We sell to early-music players and to schools, and they keep asking for a light lute to learn and perform on.
Please design a seven-course Renaissance lute that a small workshop can build.

1. Volume: 200 a year.
2. Strings: 13, as six pairs and a single top string. The sounding length is 609.6 mm, within 1 mm, because we stock string sets for it: nylon, wound in the bass, 0.45 to 1.0 mm thick. Tuning is D2, G2, C3, F3, A3, D4, G4.
3. Load: each string pulls 25 to 40 N. All 13 stay at pitch for years.
4. Frets: twelve semitones. The first eight must lie clear of the body and serve every course; the last four need serve only the top three courses. The first eight wear, so the player must be able to replace them with nothing but a knife.
5. Playing height: the strings clear the eighth fret by 2 to 4 mm, and open strings don't rattle on the lower frets.
6. Tuning: each string is tuned on its own, by finger and thumb, with no more than 0.5 N m. It must then stay put against 40 N. A broken string is changed without tools.
7. Hand: at the first fret the neck is at most 70 mm wide and 25 mm thick, frets included.
8. Case: the whole lute goes into our stock case, 820 x 330 x 260 mm inside.
9. Mass: at most 800 g. It is held on the lap for hours.
10. Environment: heated rooms, 35 to 65 % relative humidity through the year. No seam may open and nothing may buzz.

**Design reasoning**

**What the strings ask for**

Thirteen strings at 40 N pull with 520 N, for years, on an instrument that may weigh 800 g. The middle of the range is about 33 N a string, or 429 N in all, but I size for the 520. That load runs from the bridge through a thin soundboard to the body, and back through the neck to the tuning end. Every joint on that path has to be sized for it, and everything off the path has to be thin.

The eighth fret lies 609.6 x (1 - 2^(-8/12)) = 225.6 mm from the nut. I make the neck 226 mm long, so the eighth fret sits just on the neck side of the joint.

**Getting it into the case**

Thirteen tuning pegs need a long pegbox. With pegs entering alternately from both sides at 12.7 mm pitch, grips on one side are 25.4 mm apart, and 20 mm grips clear each other by 5.4 mm. That gives a box 215 mm long. Set straight on the neck, it would make the lute about 900 mm long. Leaning back at 45 degrees it still comes to about 847 mm, against 820 in the case. At 81.5 degrees the length is 731 mm and the overall depth 230 mm, so I take that.

The steep bend also presses the strings firmly onto the nut. I stand the nut on the pegbox's own root. The strings push the nut down and pull the pegs up, so most of that force closes inside the pegbox and doesn't try to lift it off the neck.

**The body**

A flat-backed box of the same outline and 140 mm depth has about 0.27 m² of sides and back. A ribbed bowl has about 0.19 m². In 1.6 mm maple the box is some 90 g heavier, which takes more than the 73 g in hand before the flat back gets any bars. The bowl wins.

I use nine ribs of 20 degrees each. All share one profile: flat at the tail, a bend of radius 103, a slow bend of radius 555, then straight to the neck. Each rib therefore curves one way only, and can be cut flat from veneer and bent hot over one form. The widest rib is 2 x 145.4 x tan 10° = 51 mm. The edges are bevelled by router and glued, with linen tape inside each seam. A 16 mm maple capping strip covers the rib tips at the tail.

Two spruce blocks hold the rib ends. The neck block is routed with nine facets. The end block is 100 x 32 x 12 mm, with its outer face milled to the bowl.

**The joint that wants to fold**

At the neck joint the strings run about 14.7 mm in front of the middle of the joint face, so 520 N gives about 7.6 N m, opening the joint at the back. A square face would be only 20 mm deep. I slant it by 48 degrees, which makes it 29 mm long and also cuts the tapering bowl to the neck's own section. The glue then sees roughly 1.5 MPa at the back edge, before counting the strings' compression. Two 6 x 30 beech dowels locate the joint, and a 5 x 60 wood screw from inside the bowl pulls it together: 35 mm of it lies in the block and 25 mm in the neck.

The neck is maple, 58 mm wide and 14.8 deep at the nut, 77.2 wide at the joint. Near the nut the moment is about 6.0 N m and the bending stress about 6 MPa, which is low for maple. The neck is routed from solid with its flat front as the reference face.

**Soundboard and bridge**

The board is cedar, 2.5 mm thick, joined from two halves with the grain along the strings. The rose is 78 mm across. Its bands are 2.6 mm wide, more than the board's thickness, so they survive cutting. A thin paper with the same openings is glued behind. Laser cutting suits the rose; the outline is cut oversize and routed flush after gluing.

Twelve spruce bars stiffen it: seven across, two short ones at the rose, two slanted on the treble side and one below the bridge, bent at its bass end. Six cross bars are 12.7 x 3.2 mm. The one below the rose is 25.4 x 6.4 and so sixteen times as stiff. The ends of all seven are glued to the ribs.

The bridge is stained maple, 127 x 16 x 9.5 mm. Each string passes through a hole, loops over the top and tucks under itself, so tension tightens the knot and no tool is needed. The glue face carries 520 / (127 x 16) = 0.26 MPa in shear. The strings pull about 7 mm above it, which adds 520 x 7 / (127 x 16² / 6) = 0.67 MPa of lift at its rear edge, across the cedar's grain. Two cropped steel pins locate it during gluing.

The board is the part I worry about. I count only a strip as wide as the bridge, between end block and first bar. On a 2 mm board the strings would pull about 8 mm above the mid-plane, which is 4.2 N m, and bend it to about 28 MPa at the bridge's rear edge, plus 2 MPa of direct pull. I reckon cedar at about 35 along the grain, but under a load that stays for years wood keeps only some 0.6 of its strength, here 21. The board is therefore 2.5 mm thick. The moment grows to 4.3 N m, but the bending falls to about 18 MPa, and with the direct pull the 30 comes down to about 20. The board is stiffer for it and some 21 g heavier. Fingerboard and nut stand 0.5 mm higher too, which keeps the playing height and adds another 5 g. That leaves little in hand, so I will still load a built lute.

**Frets and playing height**

Inlaid metal frets last, but nobody replaces them with a knife. I tie eight loops of 0.9 mm nylon line round the neck. The neck widens toward the body, so a loop slid that way tightens. The eighth has a notch in each edge of the fingerboard to keep it in place. On the body side of the joint, four maple slips 0.8 mm high are glued to the board. The first two carry four courses and the last two carry three.

The maple fingerboard is planed from 3.7 mm at the nut to 2.5 mm at the joint, flush with the soundboard. The rosewood nut holds the strings' undersides 1.0 mm above it. In the bridge the row of holes falls from 7.5 mm above the board in the bass to 5.7 in the treble. Together these give 3.17 to 2.70 mm over the eighth fret and 0.57 to 0.50 mm over the first.

**Pegs that stay where they are put**

A parallel peg in a plain hole loses its grip with the first wear. A 1:30 taper takes wear up by going in further, and the player sets the grip by pushing while turning. The pegs are rosewood, turned, with grips milled flat, in three shank lengths to suit the narrowing box.

We have no taper reamer. So the taper wedges in a cone milled in the near cheek, and a parallel 5.45 mm tip runs in a reamed 5.5 mm bearing in the far one. I estimate 1.5 MPa on the seat when wedged. Over 189 mm² at friction 0.3 and a radius of 3.2 mm that holds about 0.27 N m. A 40 N string on a 3.5 mm radius asks for 0.14. Winding up needs the sum, about 0.41 N m.

**Order of assembly**

The blocks go on a mould and the ribs are glued from both rims to the middle. Tapes and capping strip follow. The neck is doweled, glued and screwed while the bowl is open. The bridge and bars go on the board, and in dry air the board closes the bowl and is trimmed. The pegbox is glued and held by two 3 x 16 screws, which the fingerboard then covers. Nut and fret slips come next, then varnish, masked from the peg seats, then pegs, tied frets and strings.

**Check against the brief**

1. 200 a year: the method suits it, with a bending form, jigs, routing and bought hardware, and no moulded parts. Whether a small workshop keeps up four lutes a week depends on the hours each takes, which I have yet to add up.
2. Strings: met, 13 in seven courses. Length: met by the sum, and to be measured on a strung lute. The loops of the thickest strings stand up to 1.5 mm in front of the bridge's front edge. With that edge 609.6 mm from the nut they would sound 608.1 mm, which uses up more than the 1 mm allowed. So the edge lies 0.75 mm further toward the tail, at 610.35 mm: wherever in those 1.5 mm a string ends, it sounds 608.85 to 610.35 mm, within 0.75 mm.
3. 520 N for years: not shown, and to be tested on a built lute. The neck is lightly stressed, but the soundboard is at about 20 MPa, where I only reckon that 21 would last. Before release our cedar's strength must be measured, along the grain and against the lift at the bridge, and if it falls short, the board thickened there for the first or the bridge's foot widened for the second. The pegbox's glue joint still needs its sum. If the cedar is weaker than I reckon, the board could give way under years of string pull.
4. Frets: met, but with nothing to spare at the eighth, whose line lies right at the joint. The first eight are tied line; the last four serve at least three courses.
5. Playing height: 2.70 to 3.17 mm as drawn, inside the 2 to 4. How far neck and board give under years of pull must be worked out before I call it met. Freedom from rattle is to be tested by playing.
6. Tuning: to be tested. The estimates are 0.27 N m held against 0.14, and 0.41 to turn against 0.5, but they rest on assumed friction, and the taper bears in one cheek only. Strings change without tools: met.
7. Neck at first fret: met, about 64 mm wide over the fret and its knot, and 21 mm thick.
8. Case: met, 731 x 293 x 230 mm.
9. Mass: about 727 g by calculation, but not certain. Wood a tenth heavier would use up nearly all of the 73 g in hand, and glue and varnish come on top, so the maple must be picked by weight and a finished lute put on the scales.
10. Humidity: to be tested. Bars and capping strip are glued across the board's grain; closing it in dry air means the seasons mainly swell it. The tapes stop short of the end block, by about 27 mm on the two middle seams, and there the glue works alone. If a seam opens there, the tapes must run on to the block.

design.py (build123d, millimetres) builds the pieces and their assembly, and ends with product, the parts list, where each made piece names the folder of its shop programs. Its other words: bodies: what moves as one, the first standing still; joins: how the copies of a body hold; joints: a tree, each at 0 in the pose drawn; holds_by: the pair that keeps a setting, or hand, or load; flexible: thin and springy; cables: drawn only; order: each copy with the way it comes from, and how far; show: about six seconds of the product at work; stands: false if it is held, hung or bolted down; comes_out: pulls right out; in_place: wound, tied or threaded where it sits; yearly: how many are made in a year; spec: the ratings, loads, sizes and flows of such a product.

FILE: design.py
"""Seven-course Renaissance lute."""
from math import acos, asin, copysign, cos, degrees, radians, sin, tan

from build123d import *

# Pieces are drawn with X toward the treble side, Y from tail to nut, Z out of the soundboard; the bowl's rim lies in Z = 0.

# Strings and frets
STRING_L, BRIDGE_Y = 609.6, 82.25
BRIDGE_BACK = 0.75  # the strings' loops stand up to 1.5 in front of the bridge, so it is set back by half of that
NUT_Y = BRIDGE_Y + BRIDGE_BACK + STRING_L
COURSES, BRIDGE_PITCH, BRIDGE_PAIR, NUT_PITCH, NUT_PAIR = 7, 12.7, 3.2, 8, 2.4
GAUGES = [1, 1, 0.9, 0.9, 0.8, 0.8, 0.7, 0.7, 0.7, 0.7, 0.6, 0.6, 0.45]  # bass to treble
STRING_PEG = [2, 0, 4, 6, 8, 10, 12, 11, 9, 7, 5, 3, 1]  # each string's peg, so that no two strings cross
WOUND, TENSION = 8, 33  # wound bass strings, mean newtons a string
FRET_D, KNOT_D, KNOT_ANGLE, KNOT_TAIL = 0.9, 2.2, -45, 6
TIED = range(1, 9)
LAST_LEAN, NOTCH_D = 1, 1  # the last loop slants with the neck joint; a notch in each edge of the fingerboard keeps it from slipping
SLIP_W, SLIP_H, SLIP_END, SLIP_STEP = 1.6, 0.8, 36.5, 0.6
SLIP_LONG, SLIP_SHORT = 41.3, 32  # they carry four and three whole courses, and end in the gap before the next

# Bowl: every rib has one profile, a flat at the tail, two bends and a straight to the neck
RIBS, RIB_T, RIB_W = 9, 1.6, 57
RIB_ANGLE = 180 / RIBS
HALF = radians(RIB_ANGLE / 2)
TAIL_FLAT, TAIL_R, TAIL_BEND, WAIST_FLAT, SIDE_R, SIDE_BEND, NECK_FLAT = 41, 103, 86, 4, 555, 37, 80
AXIS_Z = 6  # the ribs fan about an axis this far in front of the rim
NECK_L = 226
JOINT_Y = NUT_Y - NECK_L
JOINT_SLANT = 48  # the slant at which the bowl's cone is cut to the neck's section
NECK_BLOCK_L = 25
END_BLOCK_W, END_BLOCK_H, END_BLOCK_T = 100, 32, 12
TAPE_W, TAPE_T, TAPE_FROM = 10, 0.3, 4.5
CAP_NOSE, CAP_SLOPE = 14, 60  # the capping strip's ends: radius, degrees round the tail's bend
CAP_W = 16  # wood is bent one way only, and a strip that widened toward the tail would stand off the second ribs

# Soundboard
BOARD_T, ROSE_Y, ROSE_R, ROSE_BAND, ROSE_RUNG = 2.5, 274, 39, 2.6, 10.5
PAPER_R, PAPER_T = 44, 0.1
BAR_T, BAR_H, MAIN_T, MAIN_H, SMALL_H = 3.2, 12.7, 6.4, 25.4, 6.4
BAR_Y = {"A": 415, "B": 376, "3": 335, "4": ROSE_Y, "5": 213, "6": 158, "7": 108}
ROSE_BAR_L, TREBLE_BAR_L, TREBLE_BAR_AT, TREBLE_BAR_ANGLE = 120, 56, [(66, 48), (93, 62)], -45
BASS_BAR_AT, BASS_BAR_FLAT, BASS_BAR_R, BASS_BAR_BEND = (45, 38), 100, 90, 50
BRIDGE_L, BRIDGE_W, BRIDGE_H, BRIDGE_SLOPE, BRIDGE_TIP = 127, 16, 9.5, 22, 2.5
TIE_D, TIE_BASS, TIE_TREBLE = 1.5, 7.5, 5.7  # the row of string holes falls toward the treble, so that the basses lie highest
PIN_D, PIN_PILOT, PIN_L, PIN_X = 1.2, 1, 6, 45

# Neck
NUT_HALF, JOINT_HALF, FINGER_EDGE = 29, 38.6, 1.5
FINGER_T = 3.7  # the fingerboard at the nut; it is planed down to the soundboard, and this slope sets the action
NECK_DEPTH, NECK_EDGE = 0.51, 0.08  # depth and edge radius, as parts of the half width
TONGUE_T, TONGUE_L = 5.5, 10.5
DOWEL_D, DOWEL_L, DOWEL_BORE, DOWEL_X, FIXING_Z = 6, 30, 16, 14, -9
FLUTES, FLUTE_R = 12, 0.4  # they let the glue out past a dowel
NECK_SCREW = dict(d=5, length=60, clear=5.5, pilot=3.5)
BOX_SCREW = dict(d=3, length=16, clear=3.2, pilot=2.1)
BOX_SCREW_X, BOX_SCREW_Y, BOX_SCREW_SUNK = 15, NUT_Y - 5, 0.3  # the heads lie clear of the fingerboard
NUT_W, NUT_TOP, NUT_R = 5.5, 5.1, 4  # the grooves lie 0.1 above the line of the fret tops
GROOVE_DEPTH, GROOVE_R = 0.4, 6
GROOVE_D = 4 * [1.5] + 9 * [1]  # each string centres itself in a round groove wider than it is; no ball cutter is finer than 1

# Pegbox and pegs
BOX_L, BOX_H, BOX_TIP_HALF, BOX_ANGLE, CHEEK, BOX_ROOT, BOX_END = 215, 16, 19, 81.5, 9.5, 20, 15
WINDOW_R = 2.5  # the cutter's radius in the window's corners
RIM_R = 3  # the strings bend over the window's rim
PEGS, PEG_FIRST, PEG_PITCH = len(GAUGES), 32.5, 12.7
PEG_D, PEG_TAPER, PEG_WEDGED, PEG_CHAMFER = 6.5, 1 / 30, 0.012, 0.5  # the hand sets the wedging as it tunes: this much holds twice a string's pull
# The shop has no taper reamer, and no end mill reaches the far cheek: the taper wedges in a milled cone in the near cheek,
# and a parallel tip runs in a reamed bearing in the far one
BEARING_D, PEG_PLAY, TAPER_END, TIP_START = 5.5, 0.05, -22, -26
TIP_R = (BEARING_D - PEG_PLAY) / 2
PEG_L = {"Long peg": 57.5, "Middle peg": 53, "Short peg": 48.5}  # three shank lengths suit the narrowing box
PEG_KINDS = 4 * ["Long peg"] + 4 * ["Middle peg"] + 5 * ["Short peg"]
PEG_HOLE_D, PEG_HOLE_Z = 1.5, -13
OUTER_PEGS = 8  # their coils run from the hole to the cheek, which takes the string's side pull; the others' run toward the middle
COLLAR_Z, COLLAR_W, COLLAR_D = 9, 3, 8.5
GRIP_NECK, GRIP_W, GRIP_FLARE, GRIP_Z, PEG_TOP, GRIP_TIP = 7.2, 20, 100, 41, 44, 2
PEG_TURNS = [160, 90, 105, 70, 30, 60, 170, 150, 170, 165, 30, 175, 170]

RIB_PLANE = Plane((0, 0, 0), x_dir=(0, 0, -1), z_dir=(1, 0, 0))  # the middle rib's profile: x from the bowl's axis, y along it
JOINT = Plane((0, JOINT_Y, 0), x_dir=(1, 0, 0), z_dir=(0, cos(radians(JOINT_SLANT)), sin(radians(JOINT_SLANT))))
BLOCK_Y = JOINT_Y - NECK_BLOCK_L
FIXING_Y = JOINT_Y - FIXING_Z * tan(radians(JOINT_SLANT))
BOX_AT = Pos(0, NUT_Y - TONGUE_L, -TONGUE_T) * Rot(-BOX_ANGLE, 0, 0)
STAND = Location(Plane((0, 0, RIB_T), x_dir=(0, 1, 0), z_dir=(1, 0, 0)))
FRONT, BACK, UP, DOWN = (0, 0, 1), (0, 0, -1), (0, 1, 0), (0, -1, 0)
FAR = 600


def way(angle):
    return Vector(cos(radians(angle)), sin(radians(angle)))


TAIL_CENTRE = Vector(TAIL_FLAT, TAIL_R)
SIDE_CENTRE = TAIL_CENTRE + way(TAIL_BEND) * WAIST_FLAT + way(TAIL_BEND + 90) * (SIDE_R - TAIL_R)


def rib_points(inset):
    """The rib's profile, inset from its outer face: tip, three points of each bend, neck end."""
    tail = [TAIL_CENTRE + way(TAIL_BEND * k / 2 - 90) * (TAIL_R - inset) for k in range(3)]
    side = [SIDE_CENTRE + way(TAIL_BEND + SIDE_BEND * k / 2 - 90) * (SIDE_R - inset) for k in range(3)]
    return [Vector(0, inset), *tail, *side, side[2] + way(TAIL_BEND + SIDE_BEND) * NECK_FLAT]


def rib_line(p):
    return [Line(p[0], p[1]), ThreePointArc(p[1:4]), Line(p[3], p[4]), ThreePointArc(p[4:7]), Line(p[6], p[7])]


def rib_strip(outer, inner):
    """An untrimmed strip that follows the middle rib between two insets."""
    a, b = rib_points(outer), rib_points(inner)
    with BuildPart() as strip:
        with BuildSketch(RIB_PLANE):
            with BuildLine():
                rib_line(a)
                rib_line(b)
                Line(a[0], b[0])
                Line(a[-1], b[-1])
            make_face()
        extrude(amount=RIB_W / 2, both=True)
    return strip.part


def rib_angle(n):
    """Rib 1 lies on the bass side."""
    return ((RIBS + 1) / 2 - n) * RIB_ANGLE


def rib_turn(n):
    return Pos(0, 0, AXIS_Z) * Rot(0, rib_angle(n), 0)


def rim_x(apothem):
    return (apothem - AXIS_Z * sin(HALF)) / cos(HALF)


def side_wall(y):
    """Where a bar at y meets the inside of the treble rib; z points outward."""
    normal = way(degrees(asin((y - SIDE_CENTRE.Y) / (SIDE_R - RIB_T))))
    return rib_turn(RIBS) * RIB_PLANE.location * Plane(SIDE_CENTRE + normal * (SIDE_R - RIB_T), z_dir=normal).location


def fret_y(n):
    return BRIDGE_Y + BRIDGE_BACK + STRING_L / 2 ** (n / 12)


def string_xs(pitch, pair):
    """Six pairs from the bass side, then the single top string."""
    edge = (COURSES - 1) * pitch / 2
    return [c * pitch + k * pair - edge for c in range(COURSES) for k in (0, 1)][:PEGS]


TIES = [(x, (TIE_BASS + TIE_TREBLE) / 2 + (TIE_TREBLE - TIE_BASS) * x / ((COURSES - 1) * BRIDGE_PITCH)) for x in string_xs(BRIDGE_PITCH, BRIDGE_PAIR)]


def finger_top(y):
    return BOARD_T + (FINGER_T - BOARD_T) * (y - JOINT_Y) / NECK_L


def neck_half(y):
    return JOINT_HALF + (NUT_HALF - JOINT_HALF) * (y - JOINT_Y) / (NUT_Y - JOINT_Y)


BACK_R = (1 - 2 * NECK_EDGE + NECK_DEPTH**2) / (2 * (NECK_DEPTH - NECK_EDGE))
BACK_ANGLE = degrees(asin((1 - NECK_EDGE) / (BACK_R - NECK_EDGE)))


def neck_point(y, angle, out=0):
    """A point of the neck's back, or out from it; the angle runs from -90 at the bass edge to 90."""
    normal, w = Vector(sin(radians(angle)), 0, -cos(radians(angle))), neck_half(y)
    if abs(angle) <= BACK_ANGLE:
        return Vector(0, y, (BACK_R - NECK_DEPTH) * w) + normal * (BACK_R * w + out)
    return Vector((1 - NECK_EDGE) * w * angle / abs(angle), y, 0) + normal * (NECK_EDGE * w + out)


def loop_point(n, angle, out):
    """A point of fret n's loop, out from the wood; past 90 degrees it goes round the fingerboard's edge."""
    y, normal, lean = fret_y(n), Vector(sin(radians(angle)), 0, -cos(radians(angle))), LAST_LEAN * (n == TIED[-1])
    for _ in range(8):
        centre = Vector(copysign(neck_half(y) - FINGER_EDGE, angle), y, finger_top(y) - FINGER_EDGE)
        point = neck_point(y, angle, out) if abs(angle) <= 90 else centre + normal * (FINGER_EDGE + out)
        y = fret_y(n) + lean * (BOARD_T + FRET_D / 2 - point.Z)
    return point


def notch_out(angle):
    """A notch runs straight across the fingerboard's rounded edge, and its axis touches the middle of it."""
    return FINGER_EDGE / cos(radians(abs(angle) - 135)) - FINGER_EDGE


NOTCHES = [[loop_point(TIED[-1], side * angle, notch_out(angle)) for angle in (178, 92)] for side in (-1, 1)]


def box_half(y):
    return NUT_HALF + (BOX_TIP_HALF - NUT_HALF) * y / BOX_L


def peg_seat(i):
    """In the pegbox, where peg i enters its cheek; z points to the grip. The first is on the bass side."""
    side, y = (-1, 1)[i % 2], PEG_FIRST + i * PEG_PITCH
    return Pos(side * box_half(y), y, BOX_H / 2) * Rot(0, side * 90, 0)


def peg_r(z):
    return (PEG_D + z * PEG_TAPER) / 2


def seat_r(z):
    return peg_r(z) - PEG_WEDGED / 2


def make_rib(n):
    with BuildPart() as rib:
        add(rib_strip(0, RIB_T))
        with BuildSketch(Plane.XZ):  # both edges are bevelled toward the bowl's axis
            Polygon((0, 0), (-FAR * tan(HALF), -FAR), (FAR * tan(HALF), -FAR), align=None)
        extrude(amount=FAR, both=True, mode=Mode.INTERSECT)
        for trim in (JOINT, Plane.XY):  # flush with the neck block's face and with the rim
            split(bisect_by=Plane(rib_turn(n).inverse() * trim.location), keep=Keep.BOTTOM)
    return rib.part


def make_seam_tape():
    with BuildPart() as tape:
        add(Rot(0, -RIB_ANGLE / 2, 0) * rib_strip(RIB_T, RIB_T + TAPE_T))
        with Locations((0, TAPE_FROM, 0)):
            Box(TAPE_W / 2, BLOCK_Y - 1 - TAPE_FROM, FAR, align=(Align.MIN, Align.MIN, Align.MAX), mode=Mode.INTERSECT)
        mirror(about=Plane.YZ)
    return tape.part


def bowl_room():
    """All that lies on the inner side of the middle rib."""
    p = rib_points(RIB_T)
    with BuildPart() as room:
        with BuildSketch(RIB_PLANE):
            with BuildLine():
                rib_line(p)
                Polyline(p[-1], (-FAR, p[-1].Y), (-FAR, RIB_T), p[0])
            make_face()
        extrude(amount=FAR, both=True)
    return room.part


def make_end_block():
    with BuildPart() as block:
        with Locations((0, RIB_T, 0)):
            Box(END_BLOCK_W, END_BLOCK_T, END_BLOCK_H, align=(Align.CENTER, Align.MIN, Align.MAX))
        for n in range(1, RIBS + 1):
            add(rib_turn(n) * bowl_room(), mode=Mode.INTERSECT)
    return block.part


def block_apothem(y):
    a, b = rib_points(RIB_T)[-2:]
    return a.X + (b.X - a.X) * (y - a.Y) / (b.Y - a.Y)


def make_neck_block():
    with BuildPart() as block:
        for y in (BLOCK_Y, rib_points(RIB_T)[-1].Y):
            with BuildSketch(Plane.XZ.offset(-y)), Locations((0, AXIS_Z)):
                Polygon(*[way(180 + k * RIB_ANGLE) * block_apothem(y) / cos(HALF) for k in range(RIBS + 1)], align=None)
        loft(ruled=True)
        for trim in (JOINT, Plane.XY):
            split(bisect_by=trim, keep=Keep.BOTTOM)
        with Locations(Plane.XZ.offset(-BLOCK_Y)), Locations((0, FIXING_Z)):
            CounterSinkHole(NECK_SCREW["clear"] / 2, NECK_SCREW["d"], counter_sink_angle=90)
        with Locations(Plane.XZ.offset(-FIXING_Y)), Locations((-DOWEL_X, FIXING_Z), (DOWEL_X, FIXING_Z)):
            Cylinder(DOWEL_D / 2, 2 * DOWEL_BORE, mode=Mode.SUBTRACT)
    return block.part


def tail_point(angle, out):
    """A point of the rim, so many degrees round the tail's bend and this far outside the treble rib."""
    p = TAIL_CENTRE + way(angle - 90) * (TAIL_R + out)
    return Vector(rim_x(p.X), p.Y)


def make_capping_strip():
    with BuildPart() as strip:
        add(rib_turn(RIBS) * rib_strip(-RIB_T, 0))
        with Locations((0, -RIB_T, 0)):
            Box(TAIL_FLAT / 2, RIB_T, CAP_W, align=(Align.MIN, Align.MIN, Align.MAX))
        with BuildSketch(Plane(tail_point(CAP_SLOPE, 0), x_dir=way(CAP_SLOPE), z_dir=way(CAP_SLOPE - 90))):  # square to the treble end
            Rectangle(FAR, CAP_W, align=Align.MAX)
            fillet(vertices().group_by(Axis.X)[-1].sort_by(Axis.Y)[0], CAP_NOSE)
        extrude(amount=FAR / 4, both=True, mode=Mode.INTERSECT)
        split(bisect_by=Plane.YZ)
        mirror(about=Plane.YZ)
    return strip.part


def rose():
    """The openings of the rose, about its centre: a star of straight bands, alike in all four quarters."""
    r, top, side = ROSE_R, way(60) * ROSE_R, way(30) * ROSE_R
    up, across, rung = Vector(0, r / 2), Vector(r / 2, 0), Vector(ROSE_RUNG, r / 4)
    bands = [((0, 0), (r, 0)), (up, side), (across, top), (up, top), (across, side), ((0, r), (up + top) / 2), ((r, 0), (across + side) / 2),
             ((0, r / 4), rung), (across, rung), (up + across, rung)]
    with BuildSketch() as openings:
        Circle(r)
        for sx, sy in ((1, 1), (-1, 1), (-1, -1), (1, -1)):
            for band in bands:
                a, b = (Vector(sx * Vector(p).X, sy * Vector(p).Y) for p in band)
                SlotCenterPoint((a + b) / 2, b, ROSE_BAND, mode=Mode.SUBTRACT)
    return openings.sketch


PIN_AT = [(side * PIN_X, BRIDGE_Y - BRIDGE_W / 2) for side in (-1, 1)]


def make_soundboard():
    """It is trimmed flush with the capping strip and the ribs; past the strip's end its edge runs onto the rib at a tangent."""
    onto = CAP_SLOPE + degrees(acos(TAIL_R / (TAIL_R + RIB_T)))
    cap = [tail_point(angle, RIB_T) for angle in (0, CAP_SLOPE / 2, CAP_SLOPE)]
    tail = [tail_point(angle, 0) for angle in (onto, (onto + TAIL_BEND) / 2, TAIL_BEND)]
    *side, end = [Vector(rim_x(p.X), p.Y) for p in rib_points(0)[4:]]
    with BuildPart() as board:
        with BuildSketch():
            with BuildLine():
                for arc in (cap, tail, side):
                    ThreePointArc(arc)
                Line(cap[-1], tail[0])
                Line(tail[-1], side[0])
                Polyline(side[-1], end, (0, end.Y), (0, -RIB_T), cap[0])
            make_face()
            mirror(about=Plane.YZ)
            split(bisect_by=Plane.XZ.offset(-JOINT_Y))
            with Locations((0, ROSE_Y)):
                add(rose(), mode=Mode.SUBTRACT)
            with Locations(*PIN_AT):
                Circle(PIN_D / 2, mode=Mode.SUBTRACT)
        extrude(amount=BOARD_T)
    return board.part


def make_rose_paper():
    with BuildPart() as paper:
        with BuildSketch():
            Circle(PAPER_R)
            add(rose(), mode=Mode.SUBTRACT)
        extrude(amount=PAPER_T)
    return paper.part


def bar_section(name):
    return (MAIN_T, MAIN_H) if name == "5" else (BAR_T, BAR_H)


def make_bar(name):
    with BuildPart() as bar:
        Box(FAR, *bar_section(name), align=(Align.CENTER, Align.CENTER, Align.MAX))
        split(bisect_by=Plane(bar_place(name).inverse() * side_wall(BAR_Y[name])), keep=Keep.BOTTOM)
        split(bisect_by=Plane.YZ)
        mirror(about=Plane.YZ)
    return bar.part


def bar_place(name):
    return Pos(0, BAR_Y[name], -PAPER_T * (name == "4"))


def make_small_bar(length):
    with BuildPart() as bar:
        Box(length, BAR_T, SMALL_H, align=(Align.CENTER, Align.CENTER, Align.MAX))
    return bar.part


def make_bass_bar():
    with BuildPart() as bar:
        with BuildLine():
            flat = Line((0, 0), (-BASS_BAR_FLAT, 0))
            JernArc(flat @ 1, flat % 1, BASS_BAR_R, -BASS_BAR_BEND)
        with BuildSketch(Plane.YZ):
            Rectangle(BAR_T, SMALL_H)
        sweep()
    return bar.part


def make_bridge():
    """Its origin is the middle of the front edge of its foot."""
    end, crown = BRIDGE_L / 2, BRIDGE_L / 2 - BRIDGE_SLOPE
    with BuildPart() as bridge:
        with BuildSketch(Plane.XZ):
            Polygon((-end, 0), (end, 0), (end, BRIDGE_TIP), (crown, BRIDGE_H), (-crown, BRIDGE_H), (-end, BRIDGE_TIP), align=None)
            with Locations(*TIES):
                Circle(TIE_D / 2, mode=Mode.SUBTRACT)
        extrude(amount=BRIDGE_W)
        with Locations(*[(x, y - BRIDGE_Y) for x, y in PIN_AT]):
            Hole(PIN_PILOT / 2, PIN_L - BOARD_T)
    return bridge.part


NECK_PILOT_Y = BLOCK_Y + NECK_SCREW["length"] + 1


def make_neck():
    with BuildPart() as neck:
        for y in (JOINT_Y, NUT_Y):
            section = Plane.XZ.offset(-y)
            edge = [(90 + BACK_ANGLE) / 2, 90]
            p = [section.to_local_coords(neck_point(y, a)) for a in (-edge[1], -edge[0], -BACK_ANGLE, 0, BACK_ANGLE, *edge)]
            with BuildSketch(section):
                with BuildLine():
                    for k in (0, 2, 4):
                        ThreePointArc(p[k:k + 3])
                    Line(p[-1], p[0])
                make_face()
        loft(ruled=True)
        split(bisect_by=JOINT)
        with BuildSketch(Plane.YZ):  # the pegbox's rebate
            corner = Vector(NUT_Y - TONGUE_L, -TONGUE_T)
            Polygon(corner, corner + way(-BOX_ANGLE) * BOX_L, corner + way(0) * BOX_L, align=None)
        extrude(amount=JOINT_HALF, both=True, mode=Mode.SUBTRACT)
        with Locations((-BOX_SCREW_X, BOX_SCREW_Y), (BOX_SCREW_X, BOX_SCREW_Y)):
            CounterSinkHole(BOX_SCREW["clear"] / 2, BOX_SCREW["d"] + BOX_SCREW_SUNK, counter_sink_angle=90)
        with Locations(Plane.XZ.offset(-FIXING_Y)):
            with Locations((-DOWEL_X, FIXING_Z), (DOWEL_X, FIXING_Z)):
                Cylinder(DOWEL_D / 2, 2 * DOWEL_BORE, mode=Mode.SUBTRACT)
            with Locations((0, FIXING_Z)):
                Cylinder(NECK_SCREW["pilot"] / 2, 2 * (NECK_PILOT_Y - FIXING_Y), mode=Mode.SUBTRACT)
    return neck.part


def make_fingerboard():
    with BuildPart() as board:
        with BuildSketch():
            Polygon((-JOINT_HALF, JOINT_Y), (JOINT_HALF, JOINT_Y), (NUT_HALF, NUT_Y), (-NUT_HALF, NUT_Y), align=None)
        extrude(amount=2 * FINGER_T)
        split(bisect_by=Plane((0, JOINT_Y, BOARD_T), z_dir=(0, BOARD_T - FINGER_T, NECK_L)), keep=Keep.BOTTOM)
        fillet(faces().sort_by(Axis.Z)[-1].edges().sort_by(SortBy.LENGTH)[-2:], FINGER_EDGE)
        for a, b in NOTCHES:
            with Locations(Plane((a + b) / 2, z_dir=b - a)):
                Cylinder(NOTCH_D / 2, 2 * (b - a).length, mode=Mode.SUBTRACT)
    return board.part


BOX_PILOTS = [BOX_AT.inverse() * Pos(side * BOX_SCREW_X, BOX_SCREW_Y, -TONGUE_T) for side in (-1, 1)]
BOX_PILOT_DEPTH = BOX_SCREW["length"] + BOX_SCREW_SUNK - TONGUE_T + 1

def box_outline(start, end, inset):
    return [(side * (box_half(y) - inset), y) for side, y in ((-1, start), (1, start), (1, end), (-1, end))]

def make_pegbox():
    """Its origin is the lower edge of its root; Y runs to its tip."""
    with BuildPart() as box:
        with BuildSketch():
            Polygon(*box_outline(0, BOX_L, 0), align=None)
            with BuildSketch(mode=Mode.SUBTRACT):
                Polygon(*box_outline(BOX_ROOT, BOX_L - BOX_END, CHEEK), align=None)
                fillet(vertices(), WINDOW_R)
        extrude(amount=BOX_H)
        fillet(faces().sort_by(Axis.Z)[-1].inner_wires()[0].edges(), RIM_R)
        split(bisect_by=Plane(BOX_PILOTS[0]), keep=Keep.BOTTOM)
        with Locations(*BOX_PILOTS):
            Hole(BOX_SCREW["pilot"] / 2, BOX_PILOT_DEPTH)
        with Locations(*[peg_seat(i) * Pos(0, 0, -CHEEK / 2) for i in range(PEGS)]):  # each peg's tapered seat and, in line with it, its bearing
            Cone(seat_r(-CHEEK - 1), seat_r(1), CHEEK + 2, mode=Mode.SUBTRACT)
            Cylinder(BEARING_D / 2, 4 * NUT_HALF, mode=Mode.SUBTRACT)
    return box.part


def make_nut():
    """Its origin is where the strings leave it, on the neck's face."""
    with BuildPart() as nut:
        with Locations((0, 0, -TONGUE_T)):
            Box(2 * NUT_HALF, NUT_W, TONGUE_T + NUT_TOP, align=(Align.CENTER, Align.MIN, Align.MIN))
        fillet(edges().group_by(Axis.Z)[-1].sort_by(Axis.Y)[-1], NUT_R)
        with BuildSketch(Plane.XZ):
            for x, d in zip(string_xs(NUT_PITCH, NUT_PAIR), GROOVE_D):
                with Locations((x, NUT_TOP - GROOVE_DEPTH + d / 2)):
                    Circle(d / 2)
        revolve(axis=Axis((0, 0, NUT_TOP - GROOVE_DEPTH - GROOVE_R), (-1, 0, 0)), revolution_arc=90, mode=Mode.SUBTRACT)
    return nut.part


def peg_profile(length):
    """Radius and height along the peg: tip, taper, collar, flare and crown."""
    with BuildLine() as line:
        Polyline((TIP_R - PEG_CHAMFER, -length), (TIP_R, PEG_CHAMFER - length), (TIP_R, TIP_START), (peg_r(TAPER_END), TAPER_END), (peg_r(COLLAR_Z), COLLAR_Z))
        ThreePointArc((peg_r(COLLAR_Z), COLLAR_Z), (COLLAR_D / 2, COLLAR_Z + COLLAR_W / 2), (GRIP_NECK / 2, COLLAR_Z + COLLAR_W))
        RadiusArc((GRIP_NECK / 2, COLLAR_Z + COLLAR_W), (GRIP_W / 2, GRIP_Z), GRIP_FLARE)
        TangentArc((0, PEG_TOP), (GRIP_W / 2, GRIP_Z), tangent=(1, 0))
    return line.line


GRIP_FLAT = [(GRIP_TIP / 2, PEG_TOP), (COLLAR_D / 2 + 0.2, COLLAR_Z + COLLAR_W)]


def make_peg(length):
    """Its origin is where it enters the cheek."""
    with BuildPart() as peg:
        with BuildSketch(Plane.XZ):
            with BuildLine():
                add(peg_profile(length))
                Polyline((0, PEG_TOP), (0, -length), (TIP_R - PEG_CHAMFER, -length))
            make_face()
        revolve(axis=Axis.Z)
        with BuildSketch(Plane.XZ):  # the grip's two flats
            Polygon(*GRIP_FLAT, (GRIP_W, GRIP_FLAT[1][1]), (GRIP_W, PEG_TOP), align=None)
            mirror(about=Plane.YZ)
        extrude(amount=GRIP_W, both=True, mode=Mode.SUBTRACT)
        with Locations((0, 0, PEG_HOLE_Z)):
            Cylinder(PEG_HOLE_D / 2, GRIP_W, rotation=(90, 0, 0), mode=Mode.SUBTRACT)
    return peg.part


def make_body_fret(length):
    """Its origin is the treble end."""
    with BuildPart() as fret:
        Box(length, SLIP_W, SLIP_H, align=(Align.MAX, Align.CENTER, Align.MIN))
    return fret.part


def make_tied_fret(n):
    """A loop of nylon line round neck and fingerboard, knotted behind the bass edge."""
    r = FRET_D / 2

    def at(angle, out=r):
        return loop_point(n, angle, min(out, notch_out(angle)) if n == TIED[-1] and abs(angle) > 90 else out)

    half = [0, 12, 24, 36, BACK_ANGLE - 4, BACK_ANGLE, 65, 80, 100, 125, 150, 180]
    with BuildPart() as fret:
        with BuildLine():
            Spline([at(a) for a in (*(-a for a in half[:0:-1]), *half)], tangents=[(-1, 0, 0), (-1, 0, 0)], tangent_scalars=(1, 1))
            Line(at(180), at(-180))
        with BuildSketch(Plane(at(-180), z_dir=(-1, 0, 0))):
            Circle(r)
        sweep()
        knot = at(KNOT_ANGLE, KNOT_D / 2 + 0.1)
        with Locations(knot):
            Sphere(KNOT_D / 2)
        with Locations(*[Plane(knot, z_dir=(-2, k, -2)) for k in (-2, 2)]):
            Cylinder(r, KNOT_TAIL, align=(Align.CENTER, Align.CENTER, Align.MIN))
    return fret.part


def make_wood_screw(size):
    d, length = size["d"], size["length"]
    with BuildPart() as screw:
        with BuildSketch(Plane.XZ):
            Polygon((0, 0), (0, -length), (d / 2, 1.2 * d - length), (d / 2, -d / 2), (d, 0), align=None)
        revolve(axis=Axis.Z)
    return screw.part


def make_dowel():
    with BuildPart() as dowel:
        Cylinder(DOWEL_D / 2, DOWEL_L)
        chamfer(edges().filter_by(GeomType.CIRCLE), 1)
        with PolarLocations(DOWEL_D / 2, FLUTES, start_angle=180 / FLUTES):
            Cylinder(FLUTE_R, DOWEL_L, mode=Mode.SUBTRACT)
    return dowel.part


def make_bridge_pin():
    with BuildPart() as pin:
        Cylinder(PIN_D / 2, PIN_L, align=(Align.CENTER, Align.CENTER, Align.MIN))
    return pin.part


def peg_place(i):
    return BOX_AT * peg_seat(i) * Rot(0, 0, PEG_TURNS[i])


def slip_place(n):
    return Pos(SLIP_END + (n - 9) * SLIP_STEP, fret_y(n), BOARD_T)


PEG_COPIES = [f"{kind}-{PEG_KINDS[:i + 1].count(kind)}" for i, kind in enumerate(PEG_KINDS)]

if __name__ == "__main__":
    pegs = {kind: make_peg(length) for kind, length in PEG_L.items()}
    tape, dowel, pin, box_screw = make_seam_tape(), make_dowel(), make_bridge_pin(), make_wood_screw(BOX_SCREW)
    assembly = Compound(children=[
        STAND * make_neck_block(),  # Neck block-1
        STAND * make_end_block(),  # End block-1
        STAND * rib_turn(1) * make_rib(1),  # Rib 1-1
        STAND * rib_turn(2) * make_rib(2),  # Rib 2-1
        STAND * rib_turn(3) * make_rib(3),  # Rib 3-1
        STAND * rib_turn(4) * make_rib(4),  # Rib 4-1
        STAND * rib_turn(5) * make_rib(5),  # Rib 5-1
        STAND * rib_turn(6) * make_rib(6),  # Rib 6-1
        STAND * rib_turn(7) * make_rib(7),  # Rib 7-1
        STAND * rib_turn(8) * make_rib(8),  # Rib 8-1
        STAND * rib_turn(9) * make_rib(9),  # Rib 9-1
        *[STAND * rib_turn(n + 0.5) * tape for n in range(1, RIBS)],  # Seam tape
        STAND * make_capping_strip(),  # Capping strip-1
        STAND * make_soundboard(),  # Soundboard-1
        STAND * Pos(0, ROSE_Y, -PAPER_T) * make_rose_paper(),  # Rose paper-1
        STAND * bar_place("A") * make_bar("A"),  # Bar A-1
        STAND * bar_place("B") * make_bar("B"),  # Bar B-1
        STAND * bar_place("3") * make_bar("3"),  # Bar 3-1
        STAND * bar_place("4") * make_bar("4"),  # Bar 4-1
        STAND * bar_place("5") * make_bar("5"),  # Bar 5-1
        STAND * bar_place("6") * make_bar("6"),  # Bar 6-1
        STAND * bar_place("7") * make_bar("7"),  # Bar 7-1
        *[STAND * Pos(0, ROSE_Y + side * ROSE_R / 2, -PAPER_T) * make_small_bar(ROSE_BAR_L) for side in (-1, 1)],  # Rose bar
        *[STAND * Pos(*at) * Rot(0, 0, TREBLE_BAR_ANGLE) * make_small_bar(TREBLE_BAR_L) for at in TREBLE_BAR_AT],  # Treble bar
        STAND * Pos(*BASS_BAR_AT, -SMALL_H / 2) * make_bass_bar(),  # Bass bar-1
        STAND * Pos(0, BRIDGE_Y, BOARD_T) * make_bridge(),  # Bridge-1
        *[STAND * Pos(*at) * pin for at in PIN_AT],  # Bridge pin
        STAND * make_neck(),  # Neck-1
        *[STAND * Pos(side * DOWEL_X, FIXING_Y, FIXING_Z) * Rot(90, 0, 0) * dowel for side in (-1, 1)],  # Dowel
        STAND * Pos(0, BLOCK_Y, FIXING_Z) * Rot(90, 0, 0) * make_wood_screw(NECK_SCREW),  # Neck screw-1
        STAND * BOX_AT * make_pegbox(),  # Pegbox-1
        *[STAND * Pos(side * BOX_SCREW_X, BOX_SCREW_Y, -BOX_SCREW_SUNK) * box_screw for side in (-1, 1)],  # Pegbox screw
        STAND * make_fingerboard(),  # Fingerboard-1
        STAND * Pos(0, NUT_Y) * make_nut(),  # Nut-1
        *[STAND * slip_place(n) * make_body_fret(SLIP_LONG) for n in (9, 10)],  # Long body fret
        *[STAND * slip_place(n) * make_body_fret(SLIP_SHORT) for n in (11, 12)],  # Short body fret
        *[STAND * peg_place(i) * pegs[kind] for i, kind in enumerate(PEG_KINDS) if kind == "Long peg"],  # Long peg
        *[STAND * peg_place(i) * pegs[kind] for i, kind in enumerate(PEG_KINDS) if kind == "Middle peg"],  # Middle peg
        *[STAND * peg_place(i) * pegs[kind] for i, kind in enumerate(PEG_KINDS) if kind == "Short peg"],  # Short peg
        STAND * make_tied_fret(1),  # Tied fret 1-1
        STAND * make_tied_fret(2),  # Tied fret 2-1
        STAND * make_tied_fret(3),  # Tied fret 3-1
        STAND * make_tied_fret(4),  # Tied fret 4-1
        STAND * make_tied_fret(5),  # Tied fret 5-1
        STAND * make_tied_fret(6),  # Tied fret 6-1
        STAND * make_tied_fret(7),  # Tied fret 7-1
        STAND * make_tied_fret(8),  # Tied fret 8-1
    ])


def placed(point, frame=Location()):
    return list((STAND * frame * Pos(point)).position)


def aimed(direction, frame=Location()):
    return list(Vector(placed(direction, frame)) - Vector(placed((0, 0, 0), frame)))


def off_cheek(point, r):
    """A string that comes from beyond the window's width lies against the cheek's rounded rim."""
    centre = Vector(copysign(box_half(point.Y) - CHEEK + RIM_R, point.X), point.Y, min(point.Z, BOX_H - RIM_R))
    return centre + (point - centre).normalized() * max((point - centre).length, RIM_R + r)


def string(k):
    """String k from the bass side, as points with their directions."""
    d, i, (x, tie) = GAUGES[k], STRING_PEG[k], TIES[k]
    nut_x, r = string_xs(NUT_PITCH, NUT_PAIR)[k], d / 2

    # From its loose end over the bridge, round itself, back, and through its hole; then over the nut
    rear, hole, top = BRIDGE_Y - BRIDGE_W, BOARD_T + tie + TIE_D / 2 - r, BOARD_T + BRIDGE_H + r
    leaves, nut = Vector(x, BRIDGE_Y + 2 * d, hole), Vector(nut_x, NUT_Y, NUT_TOP - GROOVE_DEPTH + r)
    front = [((x + KNOT_TAIL + 3, rear - KNOT_TAIL, hole - 1), (-1, 0.7, 0.1)), ((x - d, rear - r, top), (-0.3, 1, 0.6)), ((x - d, BRIDGE_Y, top), UP),
             ((x, BRIDGE_Y + d, hole - d), (1, 0, 0)), ((x + d, BRIDGE_Y, top), DOWN), ((x + r, rear, top), DOWN), ((x, rear, hole), UP),
             (leaves, nut - leaves), (nut, nut - leaves), ((nut.X, NUT_Y + NUT_W + r, NUT_TOP - NUT_R), BACK)]

    # Over the pegbox's root, round the peg and into its hole
    seat, side, coil, room = peg_seat(i), (-1, 1)[i % 2], [], -PEG_HOLE_Z - CHEEK - r
    quarters = 4 * int(room / d)
    for quarter in range(quarters + 1):
        z, out = PEG_HOLE_Z + (room if i < OUTER_PEGS else -room) * (1 - quarter / quarters), way(90 - 90 * quarter)
        coil.append((seat.position + Vector(side * z, 0, 0) + Vector(0, out.X, out.Y) * (peg_r(z) + r), (0, out.Y, -out.X)))
    start, end, rim = (BOX_AT.inverse() * Pos(front[-1][0])).position, coil[0][0], BOX_ROOT - RIM_R
    edge = Vector(start.X + (end.X - start.X) * (rim - start.Y) / (end.Y - start.Y), rim, BOX_H + r)
    box = [(edge, edge - start), *[(off_cheek(edge + (end - edge) * n / 6, r), end - edge) for n in range(1, 7)], *coil[1:]]

    through = [["lute", placed(p, frame), aimed(v, frame)] for frame, points in ((Location(), front), (BOX_AT, box)) for p, v in points]
    through.append([f"peg {i + 1}", placed((0, 0, PEG_HOLE_Z), peg_place(i)), aimed((0, -1, 0), peg_place(i))])
    return {"d": d, "finish": "silver" if k < WOUND else "#f0ead8 plastic", "through": through}


def glued(one, *others):
    return [[one, other, "glue"] for other in others]


def put(*copies, toward, frame=Location(), travel=40):
    return {"put": list(copies), "from": aimed(toward, frame), "travel": travel}


RIB = {n: f"Rib {n}-1" for n in range(1, RIBS + 1)}
CROSS_BARS = [f"Bar {name}-1" for name in BAR_Y]
SMALL_BARS = ["Rose bar-1", "Rose bar-2", "Treble bar-1", "Treble bar-2", "Bass bar-1"]
BODY_FRETS = ["Long body fret-1", "Long body fret-2", "Short body fret-1", "Short body fret-2"]
MATERIALS = {"maple": [*(f"Rib {n}" for n in RIB), "Capping strip", "Bridge", "Neck", "Fingerboard", "Pegbox", "Long body fret", "Short body fret"],
             "spruce": ["Neck block", "End block", *(f"Bar {name}" for name in BAR_Y), "Rose bar", "Treble bar", "Bass bar"],
             "cedar": ["Soundboard"], "rosewood": ["Nut", *PEG_L],
             "card": ["Rose paper"]}  # thin rag paper
FINISHES = {"Soundboard": "#d6ab78 cedar wood", "Bridge": "walnut", "Rose paper": "white card"}  # the bridge is maple, stained dark

product = {
    "name": "Seven-course Renaissance lute",
    "yearly": 200,
    "pieces": {
        **{name: {"folder": name.lower().replace(" ", "_"), "material": material, "finish": FINISHES.get(name, material)}
           for material, names in MATERIALS.items() for name in names},
        "Seam tape": {"bought": f"linen tape {TAPE_W} x {TAPE_T}, off the roll", "material": "fabric", "finish": "#e6dfcc fabric", "grams": 1},
        # The frets are tied from one hank of nylon monofilament
        **{f"Tied fret {n}": {"bought": f"nylon cord {FRET_D}, length for fret {n}", "material": "nylon cord", "finish": "#f0ead8 plastic", "grams": 0.1, "flexible": True} for n in TIED},
        "Dowel": {"bought": "wood dowel 6 x 30, beech, fluted", "material": "beech", "finish": "beech", "grams": 0.56},
        "Bridge pin": {"bought": "nail 1.2 x 6, a panel pin with its head cropped", "material": "mild steel wire", "finish": "bright steel", "grams": 0.05},
        "Neck screw": {"bought": "WOOD 5x60"},
        "Pegbox screw": {"bought": "WOOD 3x16"},
    },
    "bodies": {"lute": ["Neck-1"], **{f"peg {i + 1}": [copy] for i, copy in enumerate(PEG_COPIES)}},
    "joins": [
        *glued("Neck block-1", *RIB.values(), "Neck-1", "Dowel-1", "Dowel-2"),
        *glued("End block-1", *RIB.values()),
        *[[RIB[n], RIB[n + 1], "glue"] for n in range(1, RIBS)],
        *[join for n in range(1, RIBS) for join in glued(f"Seam tape-{n}", RIB[n], RIB[n + 1])],
        *glued("Capping strip-1", *RIB.values()),
        # The soundboard is barred and closed in dry air, so that the seasons only swell it against what crosses its grain
        *glued("Soundboard-1", RIB[1], RIB[RIBS], "Neck block-1", "End block-1", "Capping strip-1", "Rose paper-1", "Bridge-1", *CROSS_BARS, *SMALL_BARS, *BODY_FRETS),
        *glued("Rose paper-1", "Bar 4-1", "Rose bar-1", "Rose bar-2"),
        *glued(RIB[1], *CROSS_BARS), *glued(RIB[RIBS], *CROSS_BARS),
        *glued("Neck-1", "Dowel-1", "Dowel-2", "Pegbox-1", "Fingerboard-1"),
        *glued("Nut-1", "Neck-1", "Pegbox-1"),  # only a dab: the strings hold it in its corner
        *[[f"Bridge pin-{n}", "Bridge-1", "press"] for n in (1, 2)],  # nails driven into pilot holes
        *[[f"Tied fret {n}-1", "Neck-1", "tie"] for n in TIED],
    ],
    # A peg turns all round. Once its string is unwound, it pulls out
    "joints": [{"name": f"tune {i + 1}", "type": "turn-slide", "on": "lute", "moves": f"peg {i + 1}", "at": placed((0, 0, 0), peg_place(i)),
                "axis": aimed((0, 0, 1), peg_place(i)), "range": [0, PEG_L[PEG_KINDS[i]]], "comes_out": True, "holds_by": [copy, "Pegbox-1"]} for i, copy in enumerate(PEG_COPIES)],
    "cables": [string(k) for k in range(PEGS)],
    "order": [  # a mould holds the blocks and the first ribs until the bowl is closed, and the strings go on last
        {"put": ["Neck block-1"]},
        put(RIB[1], toward=BACK, frame=rib_turn(1), travel=160),
        put("End block-1", toward=UP),
        *[put(RIB[n], toward=BACK, frame=rib_turn(n), travel=160) for n in (9, 2, 8, 3, 7, 4, 6, 5)],
        *[put(f"Seam tape-{n}", toward=FRONT, travel=160) for n in range(1, RIBS)],
        put("Capping strip-1", toward=DOWN, travel=60),
        put("Dowel-1", "Dowel-2", toward=UP),
        put("Neck-1", toward=UP),
        put("Neck screw-1", toward=DOWN, travel=65),
        {"group": "belly", "steps": [
            {"put": ["Soundboard-1"]},
            put("Rose paper-1", toward=BACK),
            {"group": "bridge", "steps": [{"put": ["Bridge-1"]}, put("Bridge pin-1", "Bridge pin-2", toward=BACK)]},
            put("@bridge", toward=FRONT),
            put(*SMALL_BARS, toward=BACK),
            put(*CROSS_BARS, toward=BACK)]},
        put("@belly", toward=FRONT),  # it goes on oversize, and is then trimmed flush
        put("Pegbox-1", toward=UP),
        put("Pegbox screw-1", "Pegbox screw-2", toward=FRONT),
        put("Fingerboard-1", toward=FRONT),
        put("Nut-1", toward=FRONT),
        put(*BODY_FRETS, toward=FRONT),
        put(*PEG_COPIES[::2], toward=(-1, 0, 0), travel=65),
        put(*PEG_COPIES[1::2], toward=(1, 0, 0), travel=65),
        *[{"put": [f"Tied fret {n}-1"], "in_place": "tied"} for n in reversed(TIED)],
    ],
    "show": [{"move": {f"tune {i + 1}.turn": (180, -180)[i % 2] for i in range(k, min(k + 2, PEGS))}, "seconds": 0.85} for k in range(0, PEGS, 2)],
    "stands": False,  # it is held on the lap
    "spec": {"size": [230, 293, 731], "grams": 727, "loads": [
        {"on": "Bridge-1", "newtons": PEGS * TENSION, "way": aimed(UP), "at": placed((0, BRIDGE_Y, BOARD_T + TIES[PEGS // 2][1]))},
        {"on": "Nut-1", "newtons": PEGS * TENSION, "way": aimed(DOWN), "at": placed((0, NUT_Y + NUT_W, NUT_TOP - NUT_R))},
        {"on": "Pegbox-1", "newtons": PEGS * TENSION, "way": aimed(DOWN, BOX_AT), "at": placed((0, BOX_L, BOX_H / 2 + PEG_D / 2), BOX_AT)},
        {"joint": "tune 1.turn", "newton_metres": 0.4},
        {"on": PEG_COPIES[-1], "newtons": TENSION, "way": aimed(DOWN, BOX_AT), "at": placed((0, 0, PEG_HOLE_Z), peg_place(PEGS - 1))}]},
}
